**Background**
Operators of rack servers swap 2.5 inch drives from the cold aisle while the server runs. They need a hot-swap tray that carries one drive, plugs it into the backplane and brings it out again. Trays sit stacked in full bays, so only a tray's own front can be reached.

**Goals**
- Take any SFF-8201 drive from 7 to 15 mm thick. Fitting a drive may need a screwdriver; swapping the tray may not.
- Mate and unmate the drive's SFF-8482 connector over its last 5 mm. It takes up to 40 N; the hand should give no more than 20 N.
- Release with one finger at 5 N or less.
- Survive 50 N from a finger when the tray jams.
- Pass enough air for 9 W at a 15 K rise, and screen the front against radio noise, with no air opening in the screen over 5 mm across.
- Earth the drive to the chassis before the connector mates.
- Show the backplane's two status lamps at the front.

**Constraints**
- Bay: 76.8 mm between side faces. The guides take a 2.3 mm runner on the left and a 1.2 mm one on the right, both 12.7 mm high. An earthed face, the roof or the next tray, lies 16.6 mm above the tray's underside.
- The mouth is 131.7 mm in front of the drive's connector end. The right wall, 38.25 mm from the drive's centre line, has two openings starting 3 mm behind the mouth, 8.5 mm long and 3 mm high, centred 4.1 and 12.3 mm above the underside.
- The lamps face the tray's rear left corner, 36.5 mm from the centre line, 6.3 and 9.0 mm up.
- In use, nothing stands more than 12 mm in front of the mouth.
- Empty mass: 90 g at most. Plastics: UL 94 V-0.
- 200,000 a year, middle-priced. The maker stamps and moulds small parts. Assembly is by hand with small presses; there is no welding.

The designer's answer:

**Fitting 15 mm of drive into 16.6 mm of bay**

The thickest drive leaves 1.6 mm of height for everything above and below it. Sideways there is more room: 76.8 − 69.85 = 6.95 mm. A tray moulded in one piece would suit the volume, but a 1.5 mm plastic floor leaves 0.1 mm for warp and play, and the drive would still need a metal earth path. I choose a channel of 0.8 mm galvanised steel. The drive's lower edges rest in the bends, just over 0.1 mm above the floor, so its top is about 16 mm up.

The channel is 70.3 mm wide inside, 0.45 mm more than the drive. Four M3 screws go through the walls into the drive's side holes. They fix it lengthwise and earth it to the steel.

Steel would scrape in the guides, so each side gets a moulded runner in PC-ABS. The channel is 71.9 mm outside; with runners of 2.3 and 1.2 mm that makes 75.4 mm. Two bumps on the right runner, 0.9 mm high, bring it to 76.3 mm and leave 0.5 mm of side play at the runners. The unequal runners also match the guides one way up only.

The drive screws must not clamp plastic. The runners have open notches 5.6 mm wide, so wafer heads of 5 × 0.8 mm bear on the steel and stay 0.4 mm under the thin runner's face. A screw 2.5 mm long then enters the drive by 1.7 mm at most, short enough for a 7 mm drive.

With no welding, and no room for rivet heads, the runners hook on. Two tabs a side are stepped out of windows in the wall. A runner goes over them and is pushed back 2.2 mm, and its ledges wedge under the tabs by 0.08 mm. The front end then closes the way back to 0.2 mm.

**Forty newtons at the connector, twenty at the hand**

A plain pull handle would ask the full 40 N of the user, twice the limit. The openings in the bay wall offer a reaction point, so I use a lever with two claws. Its pivot is 28.6 mm right of centre. The claws bear about 10 mm from the pivot and the finger pushes about 40 mm from it, so 40 N at the connector asks about 10 N of the hand. A lever across the whole face would gain more, but would leave no place for a release.

Closing draws the tray in by at least 6 mm. For the way out, a heel on the lever swings over the bay's mouth and prises on it. By 65 degrees of opening it has pushed the tray out about 9 mm, enough for the 5 mm of connector. The claws are then back inside the bezel's width and the lever becomes the handle.

A jammed tray sets the strength. At 50 N the claws carry 50 × 40 / 9.7 ≈ 206 N, or about 100 N each. The pivot carries both forces, about 250 N. Its 2.5 mm steel pin is in double shear: 125 N / 4.9 mm² ≈ 25.5 MPa. Bending governs it: 125 × 2.3 / 1.53 ≈ 190 MPa, against a yield stress of about 300 MPa for cold-drawn C10. At its more heavily pressed end it bears on 1.75 mm of bezel: 125 / (2.5 × 1.75) ≈ 29 MPa, about half of what PC-ABS yields at. The press fit adds a lasting strain of 0.05 / 2.5 = 2%, far more than PC-ABS bears for years without cracking. The holes need opening to the pin's size, so that only its knurl grips. The lever itself is PBT with 30% glass.

This thrust pushes the bezel back against two ears on the channel, so the bezel screws are not what holds it. The pivot is near the right ear, which takes about 95% of the load. Levering a jammed tray out turns the thrust round: 50 + 50 × 40 / 11 ≈ 230 N then pulls the bezel forward as the heel first bears, and the screws have to hold that, mostly the right one.

**Latch and release**

A springy hook moulded on the lever would save parts. But to flex 1.3 mm with an arm 1.9 mm thick and 9.5 mm long, it strains by 1.5 × 1.9 × 1.3 / 9.5² ≈ 4%, too much for glass-filled plastic. The hook therefore sits on its own pivoted catch, a bell crank in glass-filled nylon. A round button pushes the catch's tail, 11 mm from the pin. The hook is 9.5 mm out and laps the lever by 1.3 mm, so it lets go after 1.3 × 11 / 9.5 ≈ 1.5 mm at the tail, or about 1.7 mm of the button's 2.5 mm travel with play. On closing, a 35 degree ramp moves the hook aside. The lever can go about 0.5 mm past the latched place at the hook, so tolerances do not stop it snapping over.

The button's spring has 8 coils of 0.45 mm wire, about 0.68 N/mm. Compressed 3 mm as fitted and 5.5 mm when pressed, it gives 2.0 to 3.7 N. A torsion spring round the lever's pin, wound 75 degrees, gives about 33 N·mm and throws the lever out by about 17 degrees, to where fingers can get behind it.

**Air in, radio noise kept back**

Nine watts at 15 K needs 9 / (1.2 × 1005 × 15) ≈ 0.5 l/s. A plastic front alone would pass that but screen nothing. Behind the bezel I put a channel of 0.2 mm stainless spring strip with 45 vents, 3 mm square. Together they open about 400 mm², so the mean speed is about 1.3 m/s. The lever is louvred, and the round button runs in a square tunnel, so air passes its corners. The steel floor has six rows of 13 slots, which open about 48% of it.

Four fingers on top of the shield stand 17.1 mm above the underside and are pressed down 0.5 mm by the earthed face at 16.6 mm. Over 7.1 mm from root to crest, the stress is 1.5 × 190,000 × 0.2 × 0.5 / 7.1² ≈ 565 MPa, where full-hard 301 strip yields at about 965 MPa. The shield is squeezed between bezel and bare ears, which completes the earth path.

Two polycarbonate light pipes lie in grooves between the left runner and the steel wall, and carry the lamps to windows in the bezel.

**Making and assembling 200,000**

Pan and shield come from progressive dies. This asks for one thickness each, reliefs at the ears, and rounded corners in the vents. The plastic pieces are injection moulded with 0.5 to 1 degree of draft. The runners part on the face that lies on the steel, and their tab openings go right through, so they need no slides. Bezel and lever part at mid height and use front and rear slides. Pins are cold-headed, springs are coiled from wire, and the label is die-cut. The three M2 thread-forming screws and the four M3 drive screws are bought.

Assembly runs in this order:
1. Light pipes go into the left runner, then both runners onto the pan.
2. Button with its spring, then catch and pin, go into the bezel.
3. Lever with its spring, then its pin.
4. The shield snaps over two barbs and takes one screw.
5. This front end slides over the light pipes and is screwed to the ears, which locks the runners.
6. The label goes on last.

**Check against the brief**

- Drive from 7 to 15 mm: met, the thickest ends about 0.7 mm under the roof. Tool-free swap: met, by button and lever.
- Bay: met. The runners are 12.7 mm high, as the guides ask. The bezel is 16.4 mm high under 16.6 mm, and only the sprung fingers stand above it.
- In front of the mouth: met, 9.3 mm of the 12 mm with the lever shut.
- Connector's 5 mm: met by geometry, at least 6 mm in and about 9 mm out.
- Mating and unmating at 20 N: to be tested. The 10 N for closing leaves out friction and the latch, and early in the swing the claws' faces stand steeper and ask more. For opening, the heel's toe works up to 13 mm from the pivot: 40 × 13 / 40 = 13 N before friction.
- Release at 5 N: to be tested. The spring asks 3.7 N at the stop; friction at the hook and in the tunnel comes on top.
- Jam at 50 N: not met, as the right ear is too weak; the rest is to be tested. I estimate 60 to 70 MPa at the claw roots, against about 120 MPa for the material. The right bezel screw's hold in the plastic, when a jammed tray is levered out, needs the same test. The right ear is not strong enough as drawn: bending freely, its root sees 220 × 4 / (11 × 0.8² / 6) ≈ 750 MPa, far over the steel's yield. It needs a stiffening rib, or the bezel a second hold on the pan.
- Air: to be tested in a server. The front has the area, but only about 0.7 mm stays open above a 15 mm drive.
- Openings of 5 mm: met in the vents, 3.9 mm corner to corner. The shield also has longer openings that are not meant for air: windows for the barbs, up to 6.6 × 7.2 mm, slots round the fingers, and two slits of 5.6 × 0.4 mm by the upper bend. Their leakage, and that of the gaps beside the steel walls, which hold only plastic runners, needs a test.
- Earth first: met. The fingers touch with the tray still about 8 mm out, and the connector only at 5 mm.
- Status lamps: carried to the front; brightness to be tested.
- Mass: met at 66 g of 90 g. The pan is the largest share: about 6,600 mm² × 0.8 mm × 7.85 g/cm³ ≈ 41 g.
- V-0: a V-0 grade is chosen for each plastic, but the rating goes by thickness, so it has to be confirmed at the thinnest walls, about 0.7 mm in the left runner. Acetal would slide well on the bezel, but acetal is not V-0. The button weighs under 2 g, but the brief exempts no piece: the button is moulded in a V-0 grade of PBT, and the label is cut from V-0 polyimide film with a white coat. PBT slides less easily than acetal, so the release force has to be tested with this button.
- Cost: not costed.

Two trade-offs remain. The hook's land is only 0.3 mm, so that a lever let go early pops open and does not look latched; this asks for clean edges. And the 0.08 mm wedge of the runners depends on the height of the stamped tabs, which the die must hold.

design.py (build123d, millimetres) builds the pieces and their assembly, and ends with product, the parts list, where each made piece names the folder of its shop programs. Its other words: bodies: what moves as one, the first standing still; joins: how the copies of a body hold; joints: a tree, each at 0 in the pose drawn; after: joints that move first; holds_by: the pair that keeps a setting, or hand, or load; flexible: thin and springy; stops: copies that meet at the end of a range; loops: pins that close a linkage; springs: their two ends; order: each copy with the way it comes from, and how far; show: about six seconds of the product at work; along: threaded on before the wire is fixed; part_of: the larger machine; carries: the load of its use; yearly: how many are made in a year; spec: the ratings, loads, sizes and flows of such a product; tools: tool points with their payload.

FILE: design.py
"""Hot-swap tray for a 2.5 inch drive. y = 0 is the drive's connector end; the bezel is at +y."""
import math

from build123d import *


DRAFT, PLAY, ROOT_R = 0.5, 0.2, 0.3
GATE_ROOM = 0.4  # the depth of a relief that clears the stub of a neighbour's gate

# Pan
SHEET = 0.8
BEND_R = 0.8 * SHEET
BEND_OUT = BEND_R + SHEET
INSIDE = 70.3  # takes an SFF-8201 drive, 69.85 wide
SIDE_X, SIDE_H, CORNER_R = INSIDE / 2 + SHEET, 13, 3
PAN_REAR, PAN_FRONT = 4.4, 111.2
DRIVE_BASE = SHEET + 0.1  # the drive's edges rest in the bends
DRIVE_HOLES, DRIVE_HOLE_Z, DRIVE_HOLE_D = (14, 90.6), DRIVE_BASE + 3, 3.3  # SFF-8201 side holes, M3
SLOT_W, SLOT_PITCH, SLOT_COUNT = 3.6, 5, 13
SLOT_ROWS = [(11.6, 10.8)] + [(25 + 16 * row, 14) for row in range(5)]  # middle, length
WINDOWS, WINDOW_W, WINDOW_TOP = (26, 77), 6.3, 7.2  # placed by their rear edges
TAB_Z, TAB_W, TAB_ROOT, TAB_TIP, TAB_ANGLE, TAB_STEP = 4.1, 3.4, 0.5, 4.2, 35, 1  # tabs stepped out of the windows
TAB_LINE = [(0, 0), (0, TAB_ROOT), (TAB_STEP, TAB_ROOT + TAB_STEP / math.tan(math.radians(TAB_ANGLE))), (TAB_STEP, TAB_TIP)]
EAR_X, EAR_FOOT, EAR_CUT, RELIEF = 28.3, 2, (4.7, 3), 1.5
FIX_X, FIX_Z, FIX_HOLE = 31.6, 7.6, 2.2

# Rails and light pipes
RAIL_TIP, RAIL_FOOT, LEFT_T, RIGHT_T, RAIL_DRAFT = -2.2, 0.3, 2.3, 1.2, 1
RAIL_GAP = 0.2  # from a rail's end to the bezel
NOSE, NOSE_R = [(2, SIDE_H), (RAIL_TIP, 11.2), (RAIL_TIP, 2.8), (1, RAIL_FOOT)], 2
TAIL, TAIL_R = [(PAN_REAR + 2, SIDE_H), (PAN_REAR + 1, 9), (PAN_REAR, 8.5), (PAN_REAR, RAIL_FOOT)], 0.5
NOSE_LEAD, TAIL_LEAD, NOSE_OPEN = (0.8, 4), (0.25, 5), 3.1  # lead-ins on the outer faces: depth, length
KEY_T, KEY_FOOT, KEY_PLAY = 0.7, 1, 0.1  # a key of the rail lies in each of the wall's windows
LEDGE_GRIP = 0.08  # the key's ledge is wedged under the tab
LEDGE, LEDGE_Y, LEDGE_LEAD, RAIL_SLIDE = TAB_STEP - SHEET + LEDGE_GRIP, (2.2, 3.9), 0.3, 2.2
HEAD_ROOM = 5.6  # the drive's screws, M3 x 2.5 with wafer heads of 5 x 0.8, pass the rails and bear on the steel
BUMPS, BUMP_Z, BUMP_D, BUMP_H = (36, 95), 10, 2.6, 0.9
NOSE_GROOVE = (0, 10, 2, 4)  # y from, y to, z from, z to
CORINGS, CORING_Z = ((18, 22.4), (32, 73.4), (94.6, 113)), (1.7, 5.4)
PIPE_W, PIPE_H, PIPE_ZS = 1.1, 1.4, (8.5, 11.2)
GROOVE, GROOVE_H = PIPE_W + 0.1, PIPE_H + PLAY
PIPE_JOG, PIPE_DROP, PIPE_R = (2.4, 10), 2.2, 10
PIPE_LUG_Y, PIPE_LUG, PIPE_GRIP = 64, (2.4, 0.9), 0.06  # a lug is pressed into a notch of the rail
PIPE_GATE, PIPE_RELIEF = (PIPE_LUG_Y, -(PIPE_H + PIPE_LUG[1]) / 2), 1.4  # its gate, on the lug, faces a relief in the rail
PIPE_LEAD, PIPE_WINDOW, PIPE_FUNNEL = 0.25, (1.6, 1.9), 6  # a chamfered tip finds a tapered window
PIPE_X = -SIDE_X - GROOVE / 2

# The front end has its own origin: on the floor, in the middle of the ears' front plane.
HEIGHT = 16.4
MID = HEIGHT / 2

# Shield
FOIL, FOIL_R, SUNK = 0.2, 0.8, 0.1
SHIELD_TOP = HEIGHT - SUNK  # only the fingers stand above the bezel
SHIELD_W, SHIELD_D, NOTCH, FLANGE_R = 68.4, 20.3, (31, 17.8), 0.5
UPPER = [(-SHIELD_W / 2, SHIELD_D), (NOTCH[0], SHIELD_D), NOTCH, (SHIELD_W / 2, NOTCH[1])]  # the flange's free edge
LOWER = [(-SHIELD_W / 2, NOTCH[1]), UPPER[-1]]  # this flange meets the next tray's fingers, and ends behind a lip
VENT, VENT_R, VENT_PITCH, VENT_GRID, VENT_Z = 3, 0.4, 3.8, (15, 3), 8.5
FINGERS, FINGER_W, FINGER_GAP = (-30, -9.7, 5.6, 22.2), 4.2, 0.4
FINGER_ROOT, FINGER_CREST, FINGER_TIP, FINGER_RISE, FINGER_R = 2.4, 9.5, 12.6, 0.8, 2
FINGER_SLOT = (FINGER_ROOT - FINGER_GAP, FINGER_TIP + 2 * FINGER_GAP)
FINGER_LINE = [(FINGER_SLOT[0], 0), (FINGER_ROOT, 0), (FINGER_CREST, FINGER_RISE), (FINGER_TIP, SUNK)]
BARBS = [((-19.7, 7.9), 6.6, 7.2, 0.4), ((13.4, 12.1), 5.8, 3.4, 1.2)]  # their windows: middle, width, length, corner
SLIT_X, SLIT, SLIT_IN = 29.6, (5.6, 0.4), 1.6  # a slit on each side of the upper bend
TOP_SCREW, DIMPLE_D = (29.5, 4.5), 4.1
SHIELD_HOLE = 2.4  # for the screws
LUG_X, LUG_H = SIDE_X - BEND_OUT, 9.6  # lugs pass the lever's thrust to the roots of the ears
PIVOT, PIVOT_HOLE = (28.6, 13.7), 2.8

# Release button, about the middle of its section at the bezel's face
FACE_Y = 20.5
BUTTON_X, BUTTON_D, BUTTON_OUT, BUTTON_R = -23, 13, 8, 0.8
TRAVEL, BUTTON_WALL = 2.5, 1.3
BLADE, TONGUE = (-2.7, 2.7, 1.6), (3, 1.2, 3)  # x from, x to, thickness; width, thickness, length

# Catch, about its pin
CATCH_PIN, CATCH_H, CATCH_HUB = (-10.5, 15.5), 4, 2.45
KNOB, KNOB_R, NECK = (-11, TRAVEL / 2), 1.25, 0.85  # the end of its tail, in the button's notch
REST_Y = KNOB[1] + KNOB_R + 0.15  # the tail's edge that rests on the bezel
HOOK_Y, HOOK_LAP, HOOK_ARM, LAND, RAMP = 9.5, 1.3, 1.9, 0.3, 35
SWING = round(2 * math.degrees(math.atan(KNOB[1] / -KNOB[0])), 2)

# Bezel
BEZEL_LEFT, BEZEL_RIGHT = -38.4, 37.2
CHEEK_X, CHEEK_REAR, CHEEK_Y, EDGE_R = -30.4, 3.4, 22.3, 1
WALL, CHAMBER_X, DUCT_X = 1.2, -37.5, -35.45  # the light pipes run between these two
SEAT = SHIELD_TOP - FOIL
LOW, HIGH = HEIGHT - SEAT + WALL, SEAT - WALL
TUNNEL_X = (BUTTON_X - BUTTON_D / 2 - PLAY, BUTTON_X + BUTTON_D / 2 + PLAY)  # square, so that air passes the button
INLET_X, INLET_Y, PLENUM_Y = (-34.4, -31.4), 11.5, 4.5  # an inlet in the cheek, and a way for air to all vents
GATE_WAY = (3, TRAVEL + 1.5)  # width and length of a relief in the tunnel's left wall, for the button's gate
POST_T, PEG = 1.8, (3.2, 1.5)  # the post that seats the button's spring
STOP_X, LEG_X, PAD_W, PAD_GAP = 5.7, 20.9, 5.5, 0.15  # webs and thrust pads in the lever's room
BOSS_D, BOSS_L, PILOT_D, PILOTS = 4.2, 7.8, 1.7, ((-FIX_X, 9.5), (FIX_X, 6.6))  # x and depth of each pilot hole
BARB_GAP = 0.35
FINGER_ROOM = (FINGER_CREST + PLAY, FINGER_TIP + 0.5)  # windows that the fingers' tips dive into

# Lever, about its pivot
# The bay's wall lies 0.2 outside the bumps and ends level with the bezel's face; 3 behind begin the claws' openings, 8.5 long
CLAW = [(9, 0.6), (12.4, 1.5), (12.4, 3), (7, 4.7)]
HEEL = [(4.6, 7.3), (8.7, 10.2), (8, 12.2)]  # root, toe and back: the toe swings out over the bay's mouth and prises on it
TIP = (-43.5, 16.1)
LEVER_H, LEVER_GAP = 10.3, 6.1  # over and between the claws
OPEN, HUB_R, OVERTRAVEL = 65, 3.6, 0.3  # the lever's back stands so far off its shut stop, so that the hook snaps over
BACK_Y = FACE_Y - PIVOT[1] + OVERTRAVEL
SHUT = round(math.degrees(OVERTRAVEL / (STOP_X - WALL / 2 - PIVOT[0])), 2)
FIN, FIN_X, FIN_PITCH, FIN_COUNT, LOUVRE_H, TIP_WALL = 1.1, -37.6, 7.6, 6, 7.7, (1.4, 1.8)  # louvres
FINS = [FIN_X + n * FIN_PITCH for n in range(FIN_COUNT)]
PAWL = (CATCH_PIN[0] - HOOK_LAP / 2 - PIVOT[0], CATCH_PIN[1] + HOOK_Y - 0.05 - PIVOT[1])  # its edge, on the first fin
PIN_D, PIN_L, PIN_POINT, PIN_HEAD, PIN_GRIP, KNURL_L = 2.5, 15.7, 0.4, (4, 0.8), 0.05, 1.5  # head and knurl

# Springs
PUSH_WIRE, PUSH_D, PUSH_COILS, PUSH_FREE, PUSH_FITTED = 0.45, 4.5, 8, 12, 9
WIRE, COIL_R, COIL_PITCH, COIL_TURNS, WIND_UP, LEG = 0.7, 2, 0.75, 6.5, 75, 10.5
COIL_OUT = COIL_R + WIRE / 2
CRADLE = COIL_OUT + PLAY

# Screws and label
SCREW_D, FIX_SCREW_L, FIX_HEAD, TOP_SCREW_L, TOP_HEAD = 2, 6, (3.5, 1.3), 5, (3.8, 0.3)
LABEL, LABEL_R, LABEL_AT = (12, 10, 0.1), 0.8, (-3.3, 105.6)


def across(y):
    """The upright plane at y, with x and z as its axes; it faces the rear."""
    return Plane.XZ.offset(-y)


def span(u0, u1, v0, v1):
    """A rectangle in the open sketch, by its sides."""
    return Polygon((u0, v0), (u1, v0), (u1, v1), (u0, v1), align=None)


def band(points, width, radius):
    """A strip of even width along a bent centre line."""
    with BuildSketch() as strip:
        with BuildLine():
            FilletPolyline(*points, radius=radius)
        trace(line_width=width)
    return strip.sketch


def make_pan():
    """Slotted steel channel, with two tabs a side for the rails and two ears for the bezel."""
    x, z, radius = SIDE_X - SHEET / 2, SHEET / 2, BEND_R + SHEET / 2
    floor_x, wall_end, ear_y = SIDE_X - BEND_OUT, PAN_FRONT - BEND_OUT, PAN_FRONT - SHEET / 2
    with BuildPart() as pan:
        with BuildSketch(across(wall_end)):
            add(band([(0, z), (x, z), (x, SIDE_H)], SHEET, radius))
        extrude(amount=wall_end - PAN_REAR)
        fillet(pan.edges().filter_by(Axis.X).group_by(Axis.Z)[-1].sort_by(Axis.Y)[0], CORNER_R)
        with BuildSketch():
            span(0, floor_x - RELIEF, wall_end, PAN_FRONT - PLAY)
        extrude(amount=SHEET)
        # ear
        with BuildSketch(Plane.XY.offset(EAR_FOOT)):
            add(band([(x, wall_end - 1), (x, ear_y), (EAR_X, ear_y)], SHEET, radius))
        extrude(amount=SIDE_H - EAR_FOOT)
        with BuildSketch(across(PAN_FRONT)):
            Polygon((EAR_X, EAR_FOOT), (EAR_X + EAR_CUT[0], EAR_FOOT), (EAR_X, EAR_FOOT + EAR_CUT[1]), align=None)
            with Locations((FIX_X, FIX_Z)):
                Circle(FIX_HOLE / 2)
        extrude(amount=SHEET, mode=Mode.SUBTRACT)
        # windows, which run through the bend, and drive screw holes
        with BuildSketch(Plane.YZ.offset(floor_x)):
            for y in WINDOWS:
                span(y, y + WINDOW_W, 0, WINDOW_TOP)
            with Locations([(y, DRIVE_HOLE_Z) for y in DRIVE_HOLES]):
                Circle(DRIVE_HOLE_D / 2)
        extrude(amount=BEND_OUT, mode=Mode.SUBTRACT)
        # tabs
        with BuildSketch(Plane.XY.offset(TAB_Z)):
            with Locations([(x, y) for y in WINDOWS]):
                add(band(TAB_LINE, SHEET, radius))
        extrude(amount=TAB_W / 2, both=True)
        mirror(about=Plane.YZ)
        # floor slots
        with BuildSketch():
            for y, length in SLOT_ROWS:
                with Locations((0, y)), GridLocations(SLOT_PITCH, 0, SLOT_COUNT, 1):
                    SlotOverall(length, SLOT_W, rotation=90)
        extrude(amount=SHEET, mode=Mode.SUBTRACT)
    return pan.part


def rail(thickness, rear, radius, lead, front):
    """What both rails share. x = 0 lies on the pan's wall, +x is outward; the bezel locks the front end."""
    start, end = min(y for y, _ in rear), TAB_TIP + 3 * PLAY
    with BuildPart() as bar:
        with BuildSketch(Plane.YZ) as side:
            Polygon(*rear, (front, RAIL_FOOT), (front, SIDE_H), align=None)
            fillet(side.vertices().filter_by_position(Axis.X, start, DRIVE_HOLES[0]), radius)
            with Locations([(y, 0) for y in DRIVE_HOLES]):
                SlotCenterToCenter(2 * DRIVE_HOLE_Z, HEAD_ROOM, rotation=90, mode=Mode.SUBTRACT)
        extrude(amount=thickness, taper=RAIL_DRAFT)
        with BuildSketch():  # lead-in
            Polygon((thickness - lead[0], start), (thickness, start), (thickness, start + lead[1]), align=None)
        extrude(amount=SIDE_H, mode=Mode.SUBTRACT)
        with BuildSketch(Plane.YZ):  # keys
            for y in WINDOWS:
                span(y + KEY_PLAY, y + LEDGE_Y[1], KEY_FOOT, WINDOW_TOP - KEY_PLAY)
        extrude(amount=-KEY_T, taper=RAIL_DRAFT)
        # each tab comes through an opening, and the rail is pushed back until its ledge lies under the tab
        with BuildSketch(Plane.XY.offset(TAB_Z)):
            with Locations([(0, y) for y in WINDOWS]):
                Polygon((-KEY_T, -RAIL_SLIDE), (thickness, -RAIL_SLIDE), (thickness, end), (0, end), (0, LEDGE_Y[1]), (LEDGE, LEDGE_Y[1]),
                        (LEDGE, LEDGE_Y[0] + 2 * LEDGE_LEAD), (LEDGE - LEDGE_LEAD, LEDGE_Y[0]), (-KEY_T, LEDGE_Y[0]), align=None)
        extrude(amount=TAB_W / 2 + KEY_PLAY, both=True, mode=Mode.SUBTRACT)
    return bar.part


def make_right_rail():
    with BuildPart() as right:
        add(rail(RIGHT_T, TAIL, TAIL_R, TAIL_LEAD, PAN_FRONT + FOIL - RAIL_GAP))
        with BuildSketch(Plane.YZ.offset(RIGHT_T)):
            with Locations([(y, BUMP_Z) for y in BUMPS]):
                Circle(BUMP_D / 2)
        extrude(amount=BUMP_H)
        fillet(right.edges().group_by(Axis.X)[-1], BUMP_H - 0.1)
    return right.part


def pipe_side(width, start, end, lug):
    """A light pipe from the side, with its lug: it dips in the rail's nose to face its lamp on the backplane."""
    with BuildSketch() as side:
        add(band([(start, -PIPE_DROP), (PIPE_JOG[0], -PIPE_DROP), (PIPE_JOG[1], 0), (end, 0)], width, PIPE_R))
        span(PIPE_LUG_Y - lug[0] / 2, PIPE_LUG_Y + lug[0] / 2, -PIPE_H / 2 - lug[1], 0)
    return side.sketch


def left_rail_grooves():
    """The pipes' grooves and the corings, in the face that lies on the pan."""
    notch = (PIPE_LUG[0] - PIPE_GRIP, PIPE_LUG[1] + 2 * PLAY)
    with BuildPart() as grooves:
        for z in PIPE_ZS:
            with BuildSketch(Plane.YZ), Locations((0, z)):
                add(pipe_side(GROOVE_H, RAIL_TIP - 1, PAN_FRONT + CHEEK_REAR, notch))
            extrude(amount=GROOVE, taper=RAIL_DRAFT)
            with BuildSketch(Plane.YZ), Locations((0, z)), Locations(PIPE_GATE):
                Circle(PIPE_RELIEF / 2)
            extrude(amount=GROOVE + GATE_ROOM, taper=RAIL_DRAFT)
        with BuildSketch(Plane.YZ):
            for y0, y1, z0, z1 in (NOSE_GROOVE, *(ys + CORING_Z for ys in CORINGS)):
                with Locations(((y0 + y1) / 2, (z0 + z1) / 2)):
                    RectangleRounded(y1 - y0, z1 - z0, 0.8)
        extrude(amount=GROOVE, taper=RAIL_DRAFT)
    return grooves.part


def make_left_rail():
    with BuildPart() as left:
        add(rail(LEFT_T, NOSE, NOSE_R, NOSE_LEAD, PAN_FRONT + CHEEK_REAR - RAIL_GAP))
        with BuildSketch(across(PAN_FRONT + CHEEK_REAR)), Locations((LEFT_T, SIDE_H)):  # chamfer
            RegularPolygon(0.6, 4)
        extrude(amount=PAN_FRONT + CHEEK_REAR - RAIL_TIP, mode=Mode.SUBTRACT)
        with BuildSketch(Plane.YZ), Locations([(RAIL_TIP, z - PIPE_DROP) for z in PIPE_ZS]):  # only the ribs run on to the tip
            Rectangle(2 * NOSE_OPEN, GROOVE_H)
        extrude(amount=LEFT_T, mode=Mode.SUBTRACT)
        add(left_rail_grooves(), mode=Mode.SUBTRACT)
        mirror(about=Plane.YZ, mode=Mode.REPLACE)
    return left.part


def make_light_pipe():
    """Clear rod, chamfered all round where it enters the bezel."""
    end = PAN_FRONT + CHEEK_Y - PLAY
    with BuildPart() as pipe:
        with BuildSketch(Plane.YZ):
            add(pipe_side(PIPE_H, RAIL_TIP + PLAY, end, PIPE_LUG))
        extrude(amount=PIPE_W / 2, both=True, taper=RAIL_DRAFT)
        with BuildSketch(across(end)):
            Rectangle(PIPE_W - 2 * PIPE_LEAD, PIPE_H - 2 * PIPE_LEAD)
        extrude(amount=end - RAIL_TIP, taper=-45, mode=Mode.INTERSECT)
    return pipe.part


def flange(edge, grow=0):
    """A flange of the shield in plan, by its free edge; grown, it is the flange's seat on the bezel."""
    corners = [(x + math.copysign(grow, x), y + grow) for x, y in edge[::-1]]
    with BuildSketch() as plan:
        Polygon((corners[-1][0], 0), (corners[0][0], 0), *corners, align=None)
        fillet(plan.vertices().filter_by_position(Axis.Y, 1, FACE_Y + 1), FLANGE_R)
    return plan.sketch


def make_shield():
    """Vented channel of spring strip, with earthing fingers on top."""
    half = FOIL / 2
    low, top = SUNK + half, SHIELD_TOP - half
    with BuildPart() as shield:
        with BuildSketch(Plane.YZ):
            add(band([(SHIELD_D, low), (half, low), (half, top), (SHIELD_D, top)], FOIL, FOIL_R + half))
        extrude(amount=SHIELD_W / 2, both=True)
        for edge, z in ((LOWER, 0), (UPPER, MID)):
            with BuildSketch(Plane.XY.offset(z)):
                span(-SHIELD_W, SHIELD_W, 1, FACE_Y)
                add(flange(edge), mode=Mode.SUBTRACT)
            extrude(amount=MID, mode=Mode.SUBTRACT)
        with BuildSketch(across(FOIL)), Locations((0, MID)):
            Rectangle(2 * LUG_X, LUG_H)
        extrude(amount=FOIL)
        with BuildSketch(across(FOIL)):
            with Locations((0, VENT_Z)), GridLocations(VENT_PITCH, VENT_PITCH, *VENT_GRID):
                RectangleRounded(VENT, VENT, VENT_R)
            with Locations((-FIX_X, FIX_Z), (FIX_X, FIX_Z)):
                Circle(SHIELD_HOLE / 2)
            with Locations((SLIT_X, SHIELD_TOP - SLIT_IN)):
                SlotOverall(*SLIT)
        extrude(amount=FOIL, mode=Mode.SUBTRACT)
        for z, mode in ((SEAT, Mode.ADD), (SHIELD_TOP, Mode.SUBTRACT)):  # a dimple sinks the screw's head
            with Locations((*TOP_SCREW, z - half)):
                Cone(DIMPLE_D / 2, DIMPLE_D / 2 + FOIL, FOIL, mode=mode)
        with BuildSketch(Plane.XY.offset(SHIELD_TOP)):
            for x in FINGERS:
                span(x - FINGER_W / 2 - FINGER_GAP, x + FINGER_W / 2 + FINGER_GAP, *FINGER_SLOT)
            for at, width, length, corner in BARBS:
                with Locations(at):
                    RectangleRounded(width, length, corner)
            with Locations(PIVOT):
                Circle(PIVOT_HOLE / 2)
            with Locations(TOP_SCREW):
                Circle(SHIELD_HOLE / 2)
            with Locations((SLIT_X, SLIT_IN)):
                SlotOverall(*SLIT)
        extrude(amount=-2 * FOIL, mode=Mode.SUBTRACT)
        with BuildSketch(*[Plane.YZ.offset(x) for x in FINGERS]), Locations((0, top)):
            add(band(FINGER_LINE, FOIL, FINGER_R + half))
        extrude(amount=FINGER_W / 2, both=True)
    return shield.part


def duct(x0, x1, y0, y1, z=(LOW, HIGH)):
    """A room with round corners, as a solid to be cut away later; its core enters at y0 and ends at y1."""
    with BuildPart() as room:
        with BuildSketch(across(y0)):
            fillet(span(x0, x1, *z).vertices(), 2 * ROOT_R)
        extrude(amount=y0 - y1, taper=DRAFT)
    return room.part

def bezel_front_rooms():
    """The cheek's inlet, the button's tunnel, and the lever's room, which runs right through and is open on the claws' side."""
    edge = [Vector(PIVOT) + Vector(point).rotate(Axis.Z, -OPEN) for point in CLAW[:2]]
    a, b = (edge[0] + (edge[1] - edge[0]) * share for share in (0.1, 0.85))
    with BuildPart() as room:
        add([duct(*INLET_X, CHEEK_Y, INLET_Y), duct(*TUNNEL_X, FACE_Y, PLENUM_Y), duct(TUNNEL_X[1] + WALL, BEZEL_RIGHT + 1, FACE_Y, FOIL)])
        add(duct(TUNNEL_X[0] - GATE_ROOM, BUTTON_X, FACE_Y, FACE_Y - GATE_WAY[1], (MID - GATE_WAY[0] / 2, MID + GATE_WAY[0] / 2)))
        with BuildSketch(across(PLENUM_Y)), Locations((BUTTON_X, MID)):
            Circle(PEG[0] / 2)
        extrude(amount=-PEG[1], taper=20, mode=Mode.SUBTRACT)
        # rear wall and screw boss in front of the right ear
        with BuildSketch(across(FOIL)):
            span(EAR_X, BEZEL_RIGHT + 1, LOW, HIGH)
        extrude(amount=-1.5 * WALL, mode=Mode.SUBTRACT)
        with BuildSketch(across(FOIL)), Locations((FIX_X, FIX_Z)):
            Circle(BOSS_D / 2)
        extrude(amount=-BOSS_L, taper=DRAFT, mode=Mode.SUBTRACT)
        # boss of the shield screw
        with BuildSketch(across(FOIL)):
            span(TOP_SCREW[0] - BOSS_D / 2, TOP_SCREW[0] + BOSS_D / 2, SEAT - TOP_SCREW_L, HEIGHT)
        extrude(amount=FOIL - TOP_SCREW[1] - BOSS_D / 2, taper=DRAFT, mode=Mode.SUBTRACT)
        # thrust pads over and under the eyes of lever and catch
        for x, y in (PIVOT, CATCH_PIN):
            with BuildSketch(across(FOIL)):
                for z0, z1 in ((0, MID - LEVER_H / 2 - PAD_GAP), (MID + LEVER_H / 2 + PAD_GAP, HEIGHT)):
                    span(x - PAD_W / 2, x + PAD_W / 2, z0, z1)
            extrude(amount=-y - HUB_R, taper=DRAFT, mode=Mode.SUBTRACT)
        # webs: one is the shut stop, the other takes the spring's fixed leg
        for x, end in ((STOP_X, FACE_Y), (LEG_X, PIVOT[1] - COIL_OUT)):
            with BuildSketch(across(end)):
                span(x - WALL / 2, x + WALL / 2, 0, HEIGHT)
            extrude(amount=end - FOIL, taper=-DRAFT, mode=Mode.SUBTRACT)
        # open stop, slanted to meet the backs of the claws
        with BuildSketch():
            Polygon((a.X - 0.6, 0), (b.X + 0.1, 0), (b.X, b.Y), (a.X, a.Y), (a.X - 0.5, a.Y), align=None)
        extrude(amount=HEIGHT, mode=Mode.SUBTRACT)
    return room.part


def bezel_chamber():
    """The rear chamber, which feeds the left vents; from it run the light pipes' duct and a slot for the catch's tail."""
    slot_x, slot_z = (TUNNEL_X[1] - 1, TUNNEL_X[1] + WALL + 1), (MID - CATCH_H / 2 - 0.35, MID + CATCH_H / 2 + 0.35)
    with BuildPart() as chamber:
        with BuildSketch(across(CHEEK_Y)), Locations([(PIPE_X, z) for z in PIPE_ZS]):
            Rectangle(*PIPE_WINDOW)
        extrude(amount=WALL, taper=-PIPE_FUNNEL)
        add(duct(CHAMBER_X, DUCT_X, FOIL, CHEEK_Y), mode=Mode.INTERSECT)
        for right, end in ((slot_x[1], PLENUM_Y), (INLET_X[1], INLET_Y), (DUCT_X, CHEEK_Y - WALL)):
            add(duct(CHAMBER_X, right, FOIL, end))
        add(duct(*slot_x, FOIL, CATCH_PIN[1] + REST_Y, slot_z))
        with BuildSketch(across(INLET_Y)), Locations((-FIX_X, FIX_Z)):
            Circle(BOSS_D / 2 + 0.1)
        extrude(amount=INLET_Y - FOIL, taper=DRAFT, mode=Mode.SUBTRACT)
        # the post seats the button's spring, and stops its rim
        with BuildSketch(across(PLENUM_Y)), Locations((BUTTON_X, MID)):
            Rectangle(WALL, HEIGHT)
            Circle(PUSH_D / 2 + PLAY)
        extrude(amount=POST_T, taper=DRAFT, mode=Mode.SUBTRACT)
    return chamber.part


def make_bezel():
    """Body of the front end: the lever's room on the right, the button's tunnel and the light windows on the left."""
    lean = MID * math.tan(math.radians(DRAFT))
    with BuildPart() as bezel:
        with BuildSketch(across(CHEEK_Y)) as front:
            Polygon((BEZEL_LEFT + lean, 0), (BEZEL_RIGHT - lean, 0), (BEZEL_RIGHT, MID), (BEZEL_RIGHT - lean, HEIGHT),
                    (BEZEL_LEFT + lean, HEIGHT), (BEZEL_LEFT, MID), align=None)
            fillet([v for v in front.vertices() if abs(v.Y - MID) > 1], EDGE_R)
        extrude(amount=CHEEK_Y - FOIL)
        with BuildSketch():
            span(CHEEK_X, BEZEL_RIGHT, FACE_Y, CHEEK_Y)
            span(BEZEL_LEFT, -SIDE_X + 0.1, 0, CHEEK_REAR)
        extrude(amount=HEIGHT, mode=Mode.SUBTRACT)
        # seat of the shield, with room for its bends, fingers and dimple, and a barb for each of its windows
        for edge, z in ((LOWER, 0), (UPPER, SEAT)):
            with BuildSketch(Plane.XY.offset(z)):
                add(flange(edge, PLAY))
            extrude(amount=HEIGHT - SEAT, mode=Mode.SUBTRACT)
        with BuildSketch(Plane.YZ):
            with Locations((FOIL, HEIGHT - SEAT), (FOIL, SEAT)):
                RegularPolygon(0.7 * FOIL_R, 4)
        extrude(amount=SHIELD_W / 2 + PLAY, both=True, mode=Mode.SUBTRACT)
        with BuildSketch(Plane.XY.offset(SEAT)):
            for x in FINGERS:
                span(x - FINGER_W / 2 - FINGER_GAP, x + FINGER_W / 2 + FINGER_GAP, *FINGER_ROOM)
        extrude(amount=-WALL - PLAY, mode=Mode.SUBTRACT)
        with Locations((*TOP_SCREW, SEAT)):
            CounterBoreHole(PILOT_D / 2, DIMPLE_D / 2 + 2 * FOIL, FOIL, TOP_SCREW_L + PLAY)
        for (x, y), width, length, corner in BARBS:
            face = y + length / 2 - BARB_GAP
            with BuildSketch(Plane.YZ.offset(x)):
                Polygon((face - length + 1, SEAT), (face, SEAT), (face, HEIGHT), (face - 1, HEIGHT), align=None)
            extrude(amount=width / 2 - max(corner, 0.7), both=True)
        add(bezel_front_rooms(), mode=Mode.SUBTRACT)
        add(bezel_chamber(), mode=Mode.SUBTRACT)
        # tight holes for both pins, with recesses for their heads, and the screws' pilot holes
        with Locations([Plane.XY.offset(HEIGHT - SEAT) * Pos(at) * Rot(X=180) for at in (PIVOT, CATCH_PIN)]):
            CounterBoreHole((PIN_D - PIN_GRIP) / 2, PIN_HEAD[0] / 2 + PLAY, PIN_HEAD[1] + 0.05, HEIGHT)
        for x, depth in PILOTS:
            with BuildSketch(across(FOIL)), Locations((x, FIX_Z)):
                Circle(PILOT_D / 2)
            extrude(amount=-depth, taper=DRAFT, mode=Mode.SUBTRACT)
    return bezel.part


def lever_louvres():
    """The air's ways between the fins, and a coring in the heel. The first ends on the pawl, and the last over the spring."""
    z = (-LOUVRE_H / 2, LOUVRE_H / 2)
    with BuildPart() as louvres:
        add(duct(TIP[0] + TIP_WALL[0], FIN_X - FIN / 2, TIP[1], PAWL[1], z))
        for x in FINS[:-1]:
            add(duct(x + FIN / 2, x + FIN_PITCH - FIN / 2, TIP[1], 0 if x < FINS[-2] else CRADLE, z))
        add(duct(FINS[-1] + FIN / 2, HEEL[0][0] - WALL, TIP[1], CRADLE + WALL, z))
    return louvres.part


def lever_pockets():
    """Hollows in the lever's back: for the spring, with a cradle for its coil, between the claws, and for the hook."""
    fin, rear, right = FIN_X - FIN / 2, -HUB_R - 1, CLAW[1][0] + 1
    foot = PAWL[1] - LAND - (fin - PAWL[0]) / math.tan(math.radians(RAMP))
    with BuildPart() as pockets:
        with BuildSketch():
            Polygon((-LEG - 1, rear), (right, rear), (right, HEEL[0][1]), HEEL[0], (HEEL[0][0] - PLAY, 0), (CRADLE, 0), (CRADLE, CRADLE),
                    (FINS[-2] + FIN / 2, CRADLE), (FINS[-2] + FIN / 2, COIL_OUT), (-LEG - 1, COIL_OUT), align=None)
        extrude(amount=LEVER_H, both=True)
        add(duct(-2 * LEG, 2 * right, rear, TIP[1], (-LEVER_GAP / 2, LEVER_GAP / 2)), mode=Mode.INTERSECT)
        add(duct(TIP[0] - 1, fin, HUB_R, TIP[1] - TIP_WALL[1], (-LOUVRE_H / 2, LOUVRE_H / 2)))
        with BuildSketch():  # pawl
            Polygon((fin, foot), (fin, TIP[1]), (PAWL[0], TIP[1]), (PAWL[0], PAWL[1] - LAND), align=None)
        extrude(amount=LOUVRE_H, both=True, mode=Mode.SUBTRACT)
    return pockets.part


def make_lever():
    """Two cheeks, each with an eye and a claw, joined by the louvres' fins and the heel."""
    back = [(STOP_X + 1.5 * WALL - PIVOT[0], BACK_Y), (-2 * HUB_R, 1), (-HUB_R, -HUB_R), (HUB_R / 2, -HUB_R)]
    with BuildPart() as lever:
        with BuildSketch() as plan:
            Polygon(TIP, (TIP[0], BACK_Y), *back, *CLAW, *HEEL, align=None)
            for corners, radius in (([*back, CLAW[0], CLAW[3]], HUB_R),
                                    ([TIP, HEEL[0], HEEL[2]], 1), ([*CLAW[1:3], HEEL[1]], 0.5)):
                fillet([plan.vertices().sort_by_distance(at)[0] for at in corners], radius)
        extrude(amount=LEVER_H / 2, dir=(0, 0, 1))
        draft(lever.faces().sort_by(Axis.Z)[1:-1], Plane.XY, DRAFT)
        mirror(about=Plane.XY)
        add([lever_louvres(), lever_pockets()], mode=Mode.SUBTRACT)
        Hole((PIN_D + PLAY) / 2)
    return lever.part


def make_catch():
    """Bell crank: the button pushes its tail in, and its ramped hook swings off the lever's pawl."""
    tip, inner = HOOK_LAP / 2, -HOOK_LAP / 2 - 0.25
    outer, nose = inner - HOOK_ARM, HOOK_Y + LAND + (tip - inner) / math.tan(math.radians(RAMP))
    with BuildPart() as catch:
        with BuildSketch() as plan:
            Polygon((0, -CATCH_HUB + PLAY), (0, REST_Y + 2), (inner, REST_Y + 3), (inner, HOOK_Y), (tip, HOOK_Y), (tip, HOOK_Y + LAND),
                    (inner, nose), (inner - 1, nose), (outer, HOOK_Y + 1), (outer, REST_Y), (KNOB[0] + 3.5, REST_Y),
                    (KNOB[0], KNOB[1] + NECK), (KNOB[0], KNOB[1] - NECK), align=None)
            fillet([plan.vertices().sort_by_distance(at)[0] for at in ((inner, HOOK_Y), (outer, REST_Y))], ROOT_R)
            with Locations(KNOB):
                Circle(KNOB_R)
        extrude(amount=CATCH_H / 2)
        draft(catch.faces().sort_by(Axis.Z)[1:-1], Plane.XY, DRAFT)
        with BuildSketch():
            Circle(CATCH_HUB)
        extrude(amount=LEVER_H / 2, taper=DRAFT)
        mirror(about=Plane.XY)
        Hole((PIN_D + PLAY) / 2)
    return catch.part


def button_notch():
    """The way for the catch's tail: a window in the skirt, and a notch in the blade for its knob."""
    x, y = CATCH_PIN[0] + KNOB[0] - BUTTON_X, CATCH_PIN[1] + KNOB[1] - FACE_Y
    with BuildPart() as notch:
        for start, rear, front in ((x - KNOB_R - 2 * PLAY, -KNOB_R, KNOB_R + 0.15), (BLADE[1] + PLAY, -2 * KNOB_R, KNOB_R + 1.7)):
            with BuildSketch(Plane.YZ.offset(start)):
                span(y + rear, y + front, -CATCH_H / 2 - PLAY, CATCH_H / 2 + PLAY)
            extrude(amount=BUTTON_D, taper=-DRAFT)
    return notch.part


def button_hollow():
    """The inside of the cap, round a blade whose end seats the spring."""
    rim, floor, seat = PLENUM_Y + TRAVEL - FACE_Y, BUTTON_OUT - BUTTON_WALL, PLENUM_Y + PUSH_FITTED - FACE_Y
    with BuildPart() as hollow:
        with BuildSketch(across(0)):
            Circle(BUTTON_D / 2 - BUTTON_WALL)
        side = extrude(amount=-floor, taper=DRAFT).faces().sort_by(Axis.Y)[0]
        extrude(side, -rim, taper=-DRAFT)
        with BuildSketch(across(floor)):
            span(*BLADE[:2], -BLADE[2] / 2, BLADE[2] / 2)
        extrude(amount=floor - seat, taper=DRAFT, mode=Mode.SUBTRACT)
        with BuildSketch(across(seat)):
            Rectangle(*TONGUE[:2])
        extrude(amount=TONGUE[2], taper=2, mode=Mode.SUBTRACT)
    return hollow.part


def make_button():
    """Round push button. Its long skirt runs in the bezel's tunnel, and the catch's tail keeps it there."""
    with BuildPart() as button:
        for length in (-BUTTON_OUT, FACE_Y - PLENUM_Y - TRAVEL):
            with BuildSketch(across(0)):
                Circle(BUTTON_D / 2)
            extrude(amount=length, taper=DRAFT)
        fillet(button.edges().sort_by(Axis.Y)[-1], BUTTON_R)
        add([button_hollow(), button_notch()], mode=Mode.SUBTRACT)
    return button.part


def make_pivot_pin():
    """For the lever and for the catch; the knurl under its head bites into the bezel."""
    with BuildPart() as pin:
        Cylinder(PIN_HEAD[0] / 2, PIN_HEAD[1], align=(Align.CENTER, Align.CENTER, Align.MIN))
        Cylinder(PIN_D / 2, PIN_L, align=(Align.CENTER, Align.CENTER, Align.MIN))
        chamfer(pin.edges().sort_by(Axis.Z)[-1], PIN_POINT)
    return pin.part


def make_button_spring():
    with BuildPart() as spring:
        with BuildSketch():
            Circle(PUSH_D / 2)
            Circle(PUSH_D / 2 - PUSH_WIRE, mode=Mode.SUBTRACT)
        extrude(amount=PUSH_FITTED)
    return spring.part


def lever_spring_path():
    """Fixed leg, coil and moving leg about the pivot; the moving leg lies on a fin of the lever."""
    coil = Pos(Z=-COIL_TURNS * COIL_PITCH / 2) * Rot(Z=-90) * Edge.make_helix(COIL_PITCH, COIL_TURNS * COIL_PITCH, COIL_R)
    return Edge.make_line(coil @ 0 - (LEG, 0, 0), coil @ 0), coil, Edge.make_line(coil @ 1, coil @ 1 - (LEG, 0, 0))


def make_lever_spring():
    path = Wire(lever_spring_path())
    with BuildPart() as spring:
        with BuildSketch(Plane(path @ 0, z_dir=path % 0)):
            Circle(WIRE / 2)
        sweep(path=path)
    return spring.part


def screw(length, head, edge):
    """A small cross-recess screw, with its head's upper edge rounded."""
    with BuildPart() as body:
        Cylinder(head[0] / 2, head[1], align=(Align.CENTER, Align.CENTER, Align.MIN))
        fillet(body.edges().sort_by(Axis.Z)[-1], edge)
        Cylinder(SCREW_D / 2, length, align=(Align.CENTER, Align.CENTER, Align.MAX))
        with BuildSketch(Plane.XY.offset(head[1])):
            Rectangle(1.7, 0.45)
            Rectangle(0.45, 1.7)
        extrude(amount=-0.8, mode=Mode.SUBTRACT)
    return body.part


def make_bezel_screw():
    return screw(FIX_SCREW_L, FIX_HEAD, 0.7)


def make_shield_screw():
    return screw(TOP_SCREW_L, TOP_HEAD, 0.2)


def make_label():
    with BuildPart() as label:
        with BuildSketch():
            RectangleRounded(*LABEL[:2], LABEL_R)
        extrude(amount=LABEL[2])
    return label.part


PIVOT_AT = Vector(PIVOT[0], PAN_FRONT + PIVOT[1], MID)
CATCH_AT = Vector(CATCH_PIN[0], PAN_FRONT + CATCH_PIN[1], MID)
BUTTON_AT = Vector(BUTTON_X, PAN_FRONT + FACE_Y, MID)
PUSH_FROM = Vector(BUTTON_X, PAN_FRONT + PLENUM_Y, MID)

if __name__ == "__main__":
    pipe, pin, bezel_screw = make_light_pipe(), make_pivot_pin(), make_bezel_screw()
    assembly = Compound(children=[
        Location((0, 0, 0)) * make_pan(),  # Pan
        Location((-SIDE_X, 0, 0)) * make_left_rail(),  # Left rail
        Location((SIDE_X, 0, 0)) * make_right_rail(),  # Right rail
        *[Location((PIPE_X, 0, z)) * pipe for z in PIPE_ZS],  # Light pipe
        Location((0, PAN_FRONT, 0)) * make_shield(),  # Shield
        Location((0, PAN_FRONT, 0)) * make_bezel(),  # Bezel
        Location(PIVOT_AT) * make_lever(),  # Lever
        Location(PIVOT_AT) * make_lever_spring(),  # Lever spring
        *[Location((at.X, at.Y, HEIGHT - SEAT + 0.05)) * pin for at in (PIVOT_AT, CATCH_AT)],  # Pivot pin
        Location(CATCH_AT) * make_catch(),  # Catch
        Location(BUTTON_AT) * make_button(),  # Release button
        Location(PUSH_FROM, (-90, 0, 0)) * make_button_spring(),  # Button spring
        *[Location((x, PAN_FRONT - SHEET, FIX_Z), (90, 0, 0)) * bezel_screw for x in (-FIX_X, FIX_X)],  # Bezel screw
        Location((TOP_SCREW[0], PAN_FRONT + TOP_SCREW[1], SEAT)) * make_shield_screw(),  # Shield screw
        Location((*LABEL_AT, SHEET)) * make_label(),  # Label
    ])


def forming_thread(length):
    return [{"male": True, "d": SCREW_D, "pitch": -0.4, "from": [0, 0, 0], "to": [0, 0, -length]}]


fixed_leg, _, moving_leg = lever_spring_path()
claw_face = [(tip + root) / 2 for tip, root in zip(*CLAW[2:])]
# The drive's four screws come loose in a bag, and are left out with the drive
product = {
    "name": "2.5 inch hot-swap drive tray",
    "yearly": 200000,
    "part_of": "rack server",
    "pieces": {
        "Pan": {"folder": "pan", "material": "galvanised steel DX51D", "finish": "zinc steel"},
        "Left rail": {"folder": "left_rail", "material": "PC-ABS V0", "finish": "black plastic"},
        "Right rail": {"folder": "right_rail", "material": "PC-ABS V0", "finish": "black plastic"},
        "Light pipe": {"folder": "light_pipe", "material": "PC V0", "finish": "clear"},
        "Shield": {"folder": "shield", "material": "stainless spring steel 301", "finish": "stainless steel", "flexible": True},
        "Bezel": {"folder": "bezel", "material": "PC-ABS V0", "finish": "black plastic"},
        "Lever": {"folder": "lever", "material": "PBT-GF30 V0", "finish": "black plastic"},
        "Lever spring": {"folder": "lever_spring", "material": "stainless spring steel 301", "finish": "stainless steel"},
        "Pivot pin": {"folder": "pivot_pin", "material": "cold-heading steel C10C", "finish": "blackened steel"},
        "Release button": {"folder": "button", "material": "PBT V0", "finish": "grey plastic"},
        "Catch": {"folder": "catch", "material": "PA6-GF30 V0", "finish": "black plastic"},
        "Button spring": {"folder": "button_spring", "material": "stainless spring steel 301", "finish": "stainless steel"},
        "Bezel screw": {"bought": "thread-forming screw M2 x 6, pan head, cross recess", "material": "steel",
                        "finish": "blackened steel", "grams": 0.2, "threads": forming_thread(FIX_SCREW_L)},
        "Shield screw": {"bought": "thread-forming screw M2 x 5, wafer head, cross recess", "material": "steel",
                         "finish": "nickel", "grams": 0.15, "threads": forming_thread(TOP_SCREW_L)},
        "Label": {"folder": "label", "material": "polyimide film V0", "finish": "white plastic"},
    },
    "bodies": {"tray": ["Pan-1"], "lever": ["Lever-1"], "button": ["Release button-1"], "catch": ["Catch-1"]},
    "joins": [["Shield-1", "Bezel-1", "snap"], ["Label-1", "Pan-1", "glue"],
              ["Pivot pin-1", "Bezel-1", "press"], ["Pivot pin-2", "Bezel-1", "press"],
              ["Left rail-1", "Pan-1", "press"], ["Right rail-1", "Pan-1", "press"],
              ["Light pipe-1", "Left rail-1", "press"], ["Light pipe-2", "Left rail-1", "press"]],
    "joints": [
        {"name": "release", "type": "slide", "on": "tray", "moves": "button", "at": list(BUTTON_AT), "axis": [0, -1, 0], "range": [0, TRAVEL]},
        {"name": "catch", "type": "hinge", "on": "tray", "moves": "catch", "at": list(CATCH_AT), "axis": [0, 0, 1], "range": [0, SWING]},
        # the thumb moves button and catch only to open; on closing, the pawl pushes them aside by the ramp
        {"name": "lever", "type": "hinge", "on": "tray", "moves": "lever", "at": list(PIVOT_AT), "axis": [0, 0, -1],
         "range": [SHUT, OPEN], "after": {"release": TRAVEL}, "holds_by": ["Catch-1", "Lever-1"]},
    ],
    "loops": [{"between": ["button", "catch"], "type": "slot", "at": list(CATCH_AT + KNOB), "axis": [0, 0, 1], "along": [1, 0, 0]}],
    "stops": [
        {"joint": "catch", "at": 0, "between": ["Catch-1", "Bezel-1"]},
        {"joint": "release", "at": TRAVEL, "between": ["Release button-1", "Bezel-1"]},
        {"joint": "lever", "at": SHUT, "between": ["Lever-1", "Bezel-1"]},
        {"joint": "lever", "at": OPEN, "between": ["Lever-1", "Bezel-1"]},
    ],
    "springs": [
        {"copy": "Button spring-1", "from": ["tray", list(PUSH_FROM)], "to": ["button", list(PUSH_FROM + (0, PUSH_FITTED, 0))]},
        {"copy": "Lever spring-1", "from": ["tray", list(PIVOT_AT + fixed_leg @ 0)], "to": ["lever", list(PIVOT_AT + moving_leg @ 1)]},
    ],
    "carries": [{"on": ["Pan-1"], "newtons": 2.5}],  # a 15 mm drive

    "order": [
        {"put": ["Pan-1"]},
        {"group": "left", "steps": [
            {"put": ["Left rail-1"]},
            {"put": ["Light pipe-1"], "from": [1, 0, 0], "travel": 5},
            {"put": ["Light pipe-2"], "from": [1, 0, 0], "travel": 5}]},
        {"put": ["@left"], "path": [[0, RAIL_SLIDE, 0], [-10, 0, 0]]},
        {"put": ["Right rail-1"], "path": [[0, RAIL_SLIDE, 0], [10, 0, 0]]},
        {"group": "lever", "steps": [{"put": ["Lever-1"]}, {"put": ["Lever spring-1"], "from": [0, -1, 0], "travel": 20}]},
        {"group": "button", "steps": [{"put": ["Release button-1"]}, {"put": ["Button spring-1"], "from": [0, -1, 0], "travel": 12}]},
        {"group": "front", "steps": [
            {"put": ["Bezel-1"]},
            {"put": ["@button"], "from": [0, 1, 0], "travel": 20},
            {"put": ["Catch-1"], "path": [[8.5, 0, 0], [0, 15, 0]]},
            {"put": ["Pivot pin-2"], "from": [0, 0, -1], "travel": 20},
            {"put": ["@lever"], "path": [[HOOK_LAP + PLAY, 0, 0], [0, 20, 0]]},
            {"put": ["Pivot pin-1"], "from": [0, 0, -1], "travel": 20},
            {"put": ["Shield-1"], "from": [0, -1, 0], "travel": 25},
            {"put": ["Shield screw-1"], "from": [0, 0, 1], "travel": 8}]},
        {"put": ["@front"], "from": [0, 1, 0], "travel": 28},
        {"put": ["Bezel screw-1", "Bezel screw-2"], "from": [0, -1, 0], "travel": 10},
        {"put": ["Label-1"], "from": [0, 0, 1], "travel": 20},
    ],
    "show": [
        {"move": {"release": TRAVEL}, "seconds": 0.7},
        {"move": {"lever": 17}, "seconds": 0.3},
        {"move": {"release": 0}, "seconds": 0.4},
        {"move": {"lever": OPEN}, "seconds": 1.4},
        {"move": {"lever": 3}, "seconds": 1.7},
        {"move": {"lever": 0.6, "release": 1.6}, "seconds": 0.6},  # the pawl rides down the hook's ramp
        {"move": {"lever": 0}, "seconds": 0.3},
        {"move": {"release": 0}, "seconds": 0.2},
    ],
    "spec": {
        "mates": [["Pan-1", "drive 2.5 bay"]],
        "swap": {"pull": [0, 1, 0], "grip": "Lever-1", "release": "release", "tools": False},
        "air": {"in": [0, 1, 0], "watts": 9, "rise": 15},
        "size": [79.4, 143.1, 17.1],
        "grams": 66,
        # a finger's full force on the lever, and what it puts on each claw when the tray stalls; the connector mates at 40 N
        "loads": [{"joint": "lever", "newtons": 50},
                  {"on": "Lever-1", "newtons": 100, "way": [0, -1, 0], "at": list(PIVOT_AT + (*claw_face, (LEVER_H + LEVER_GAP) / 4))}],
    },
}
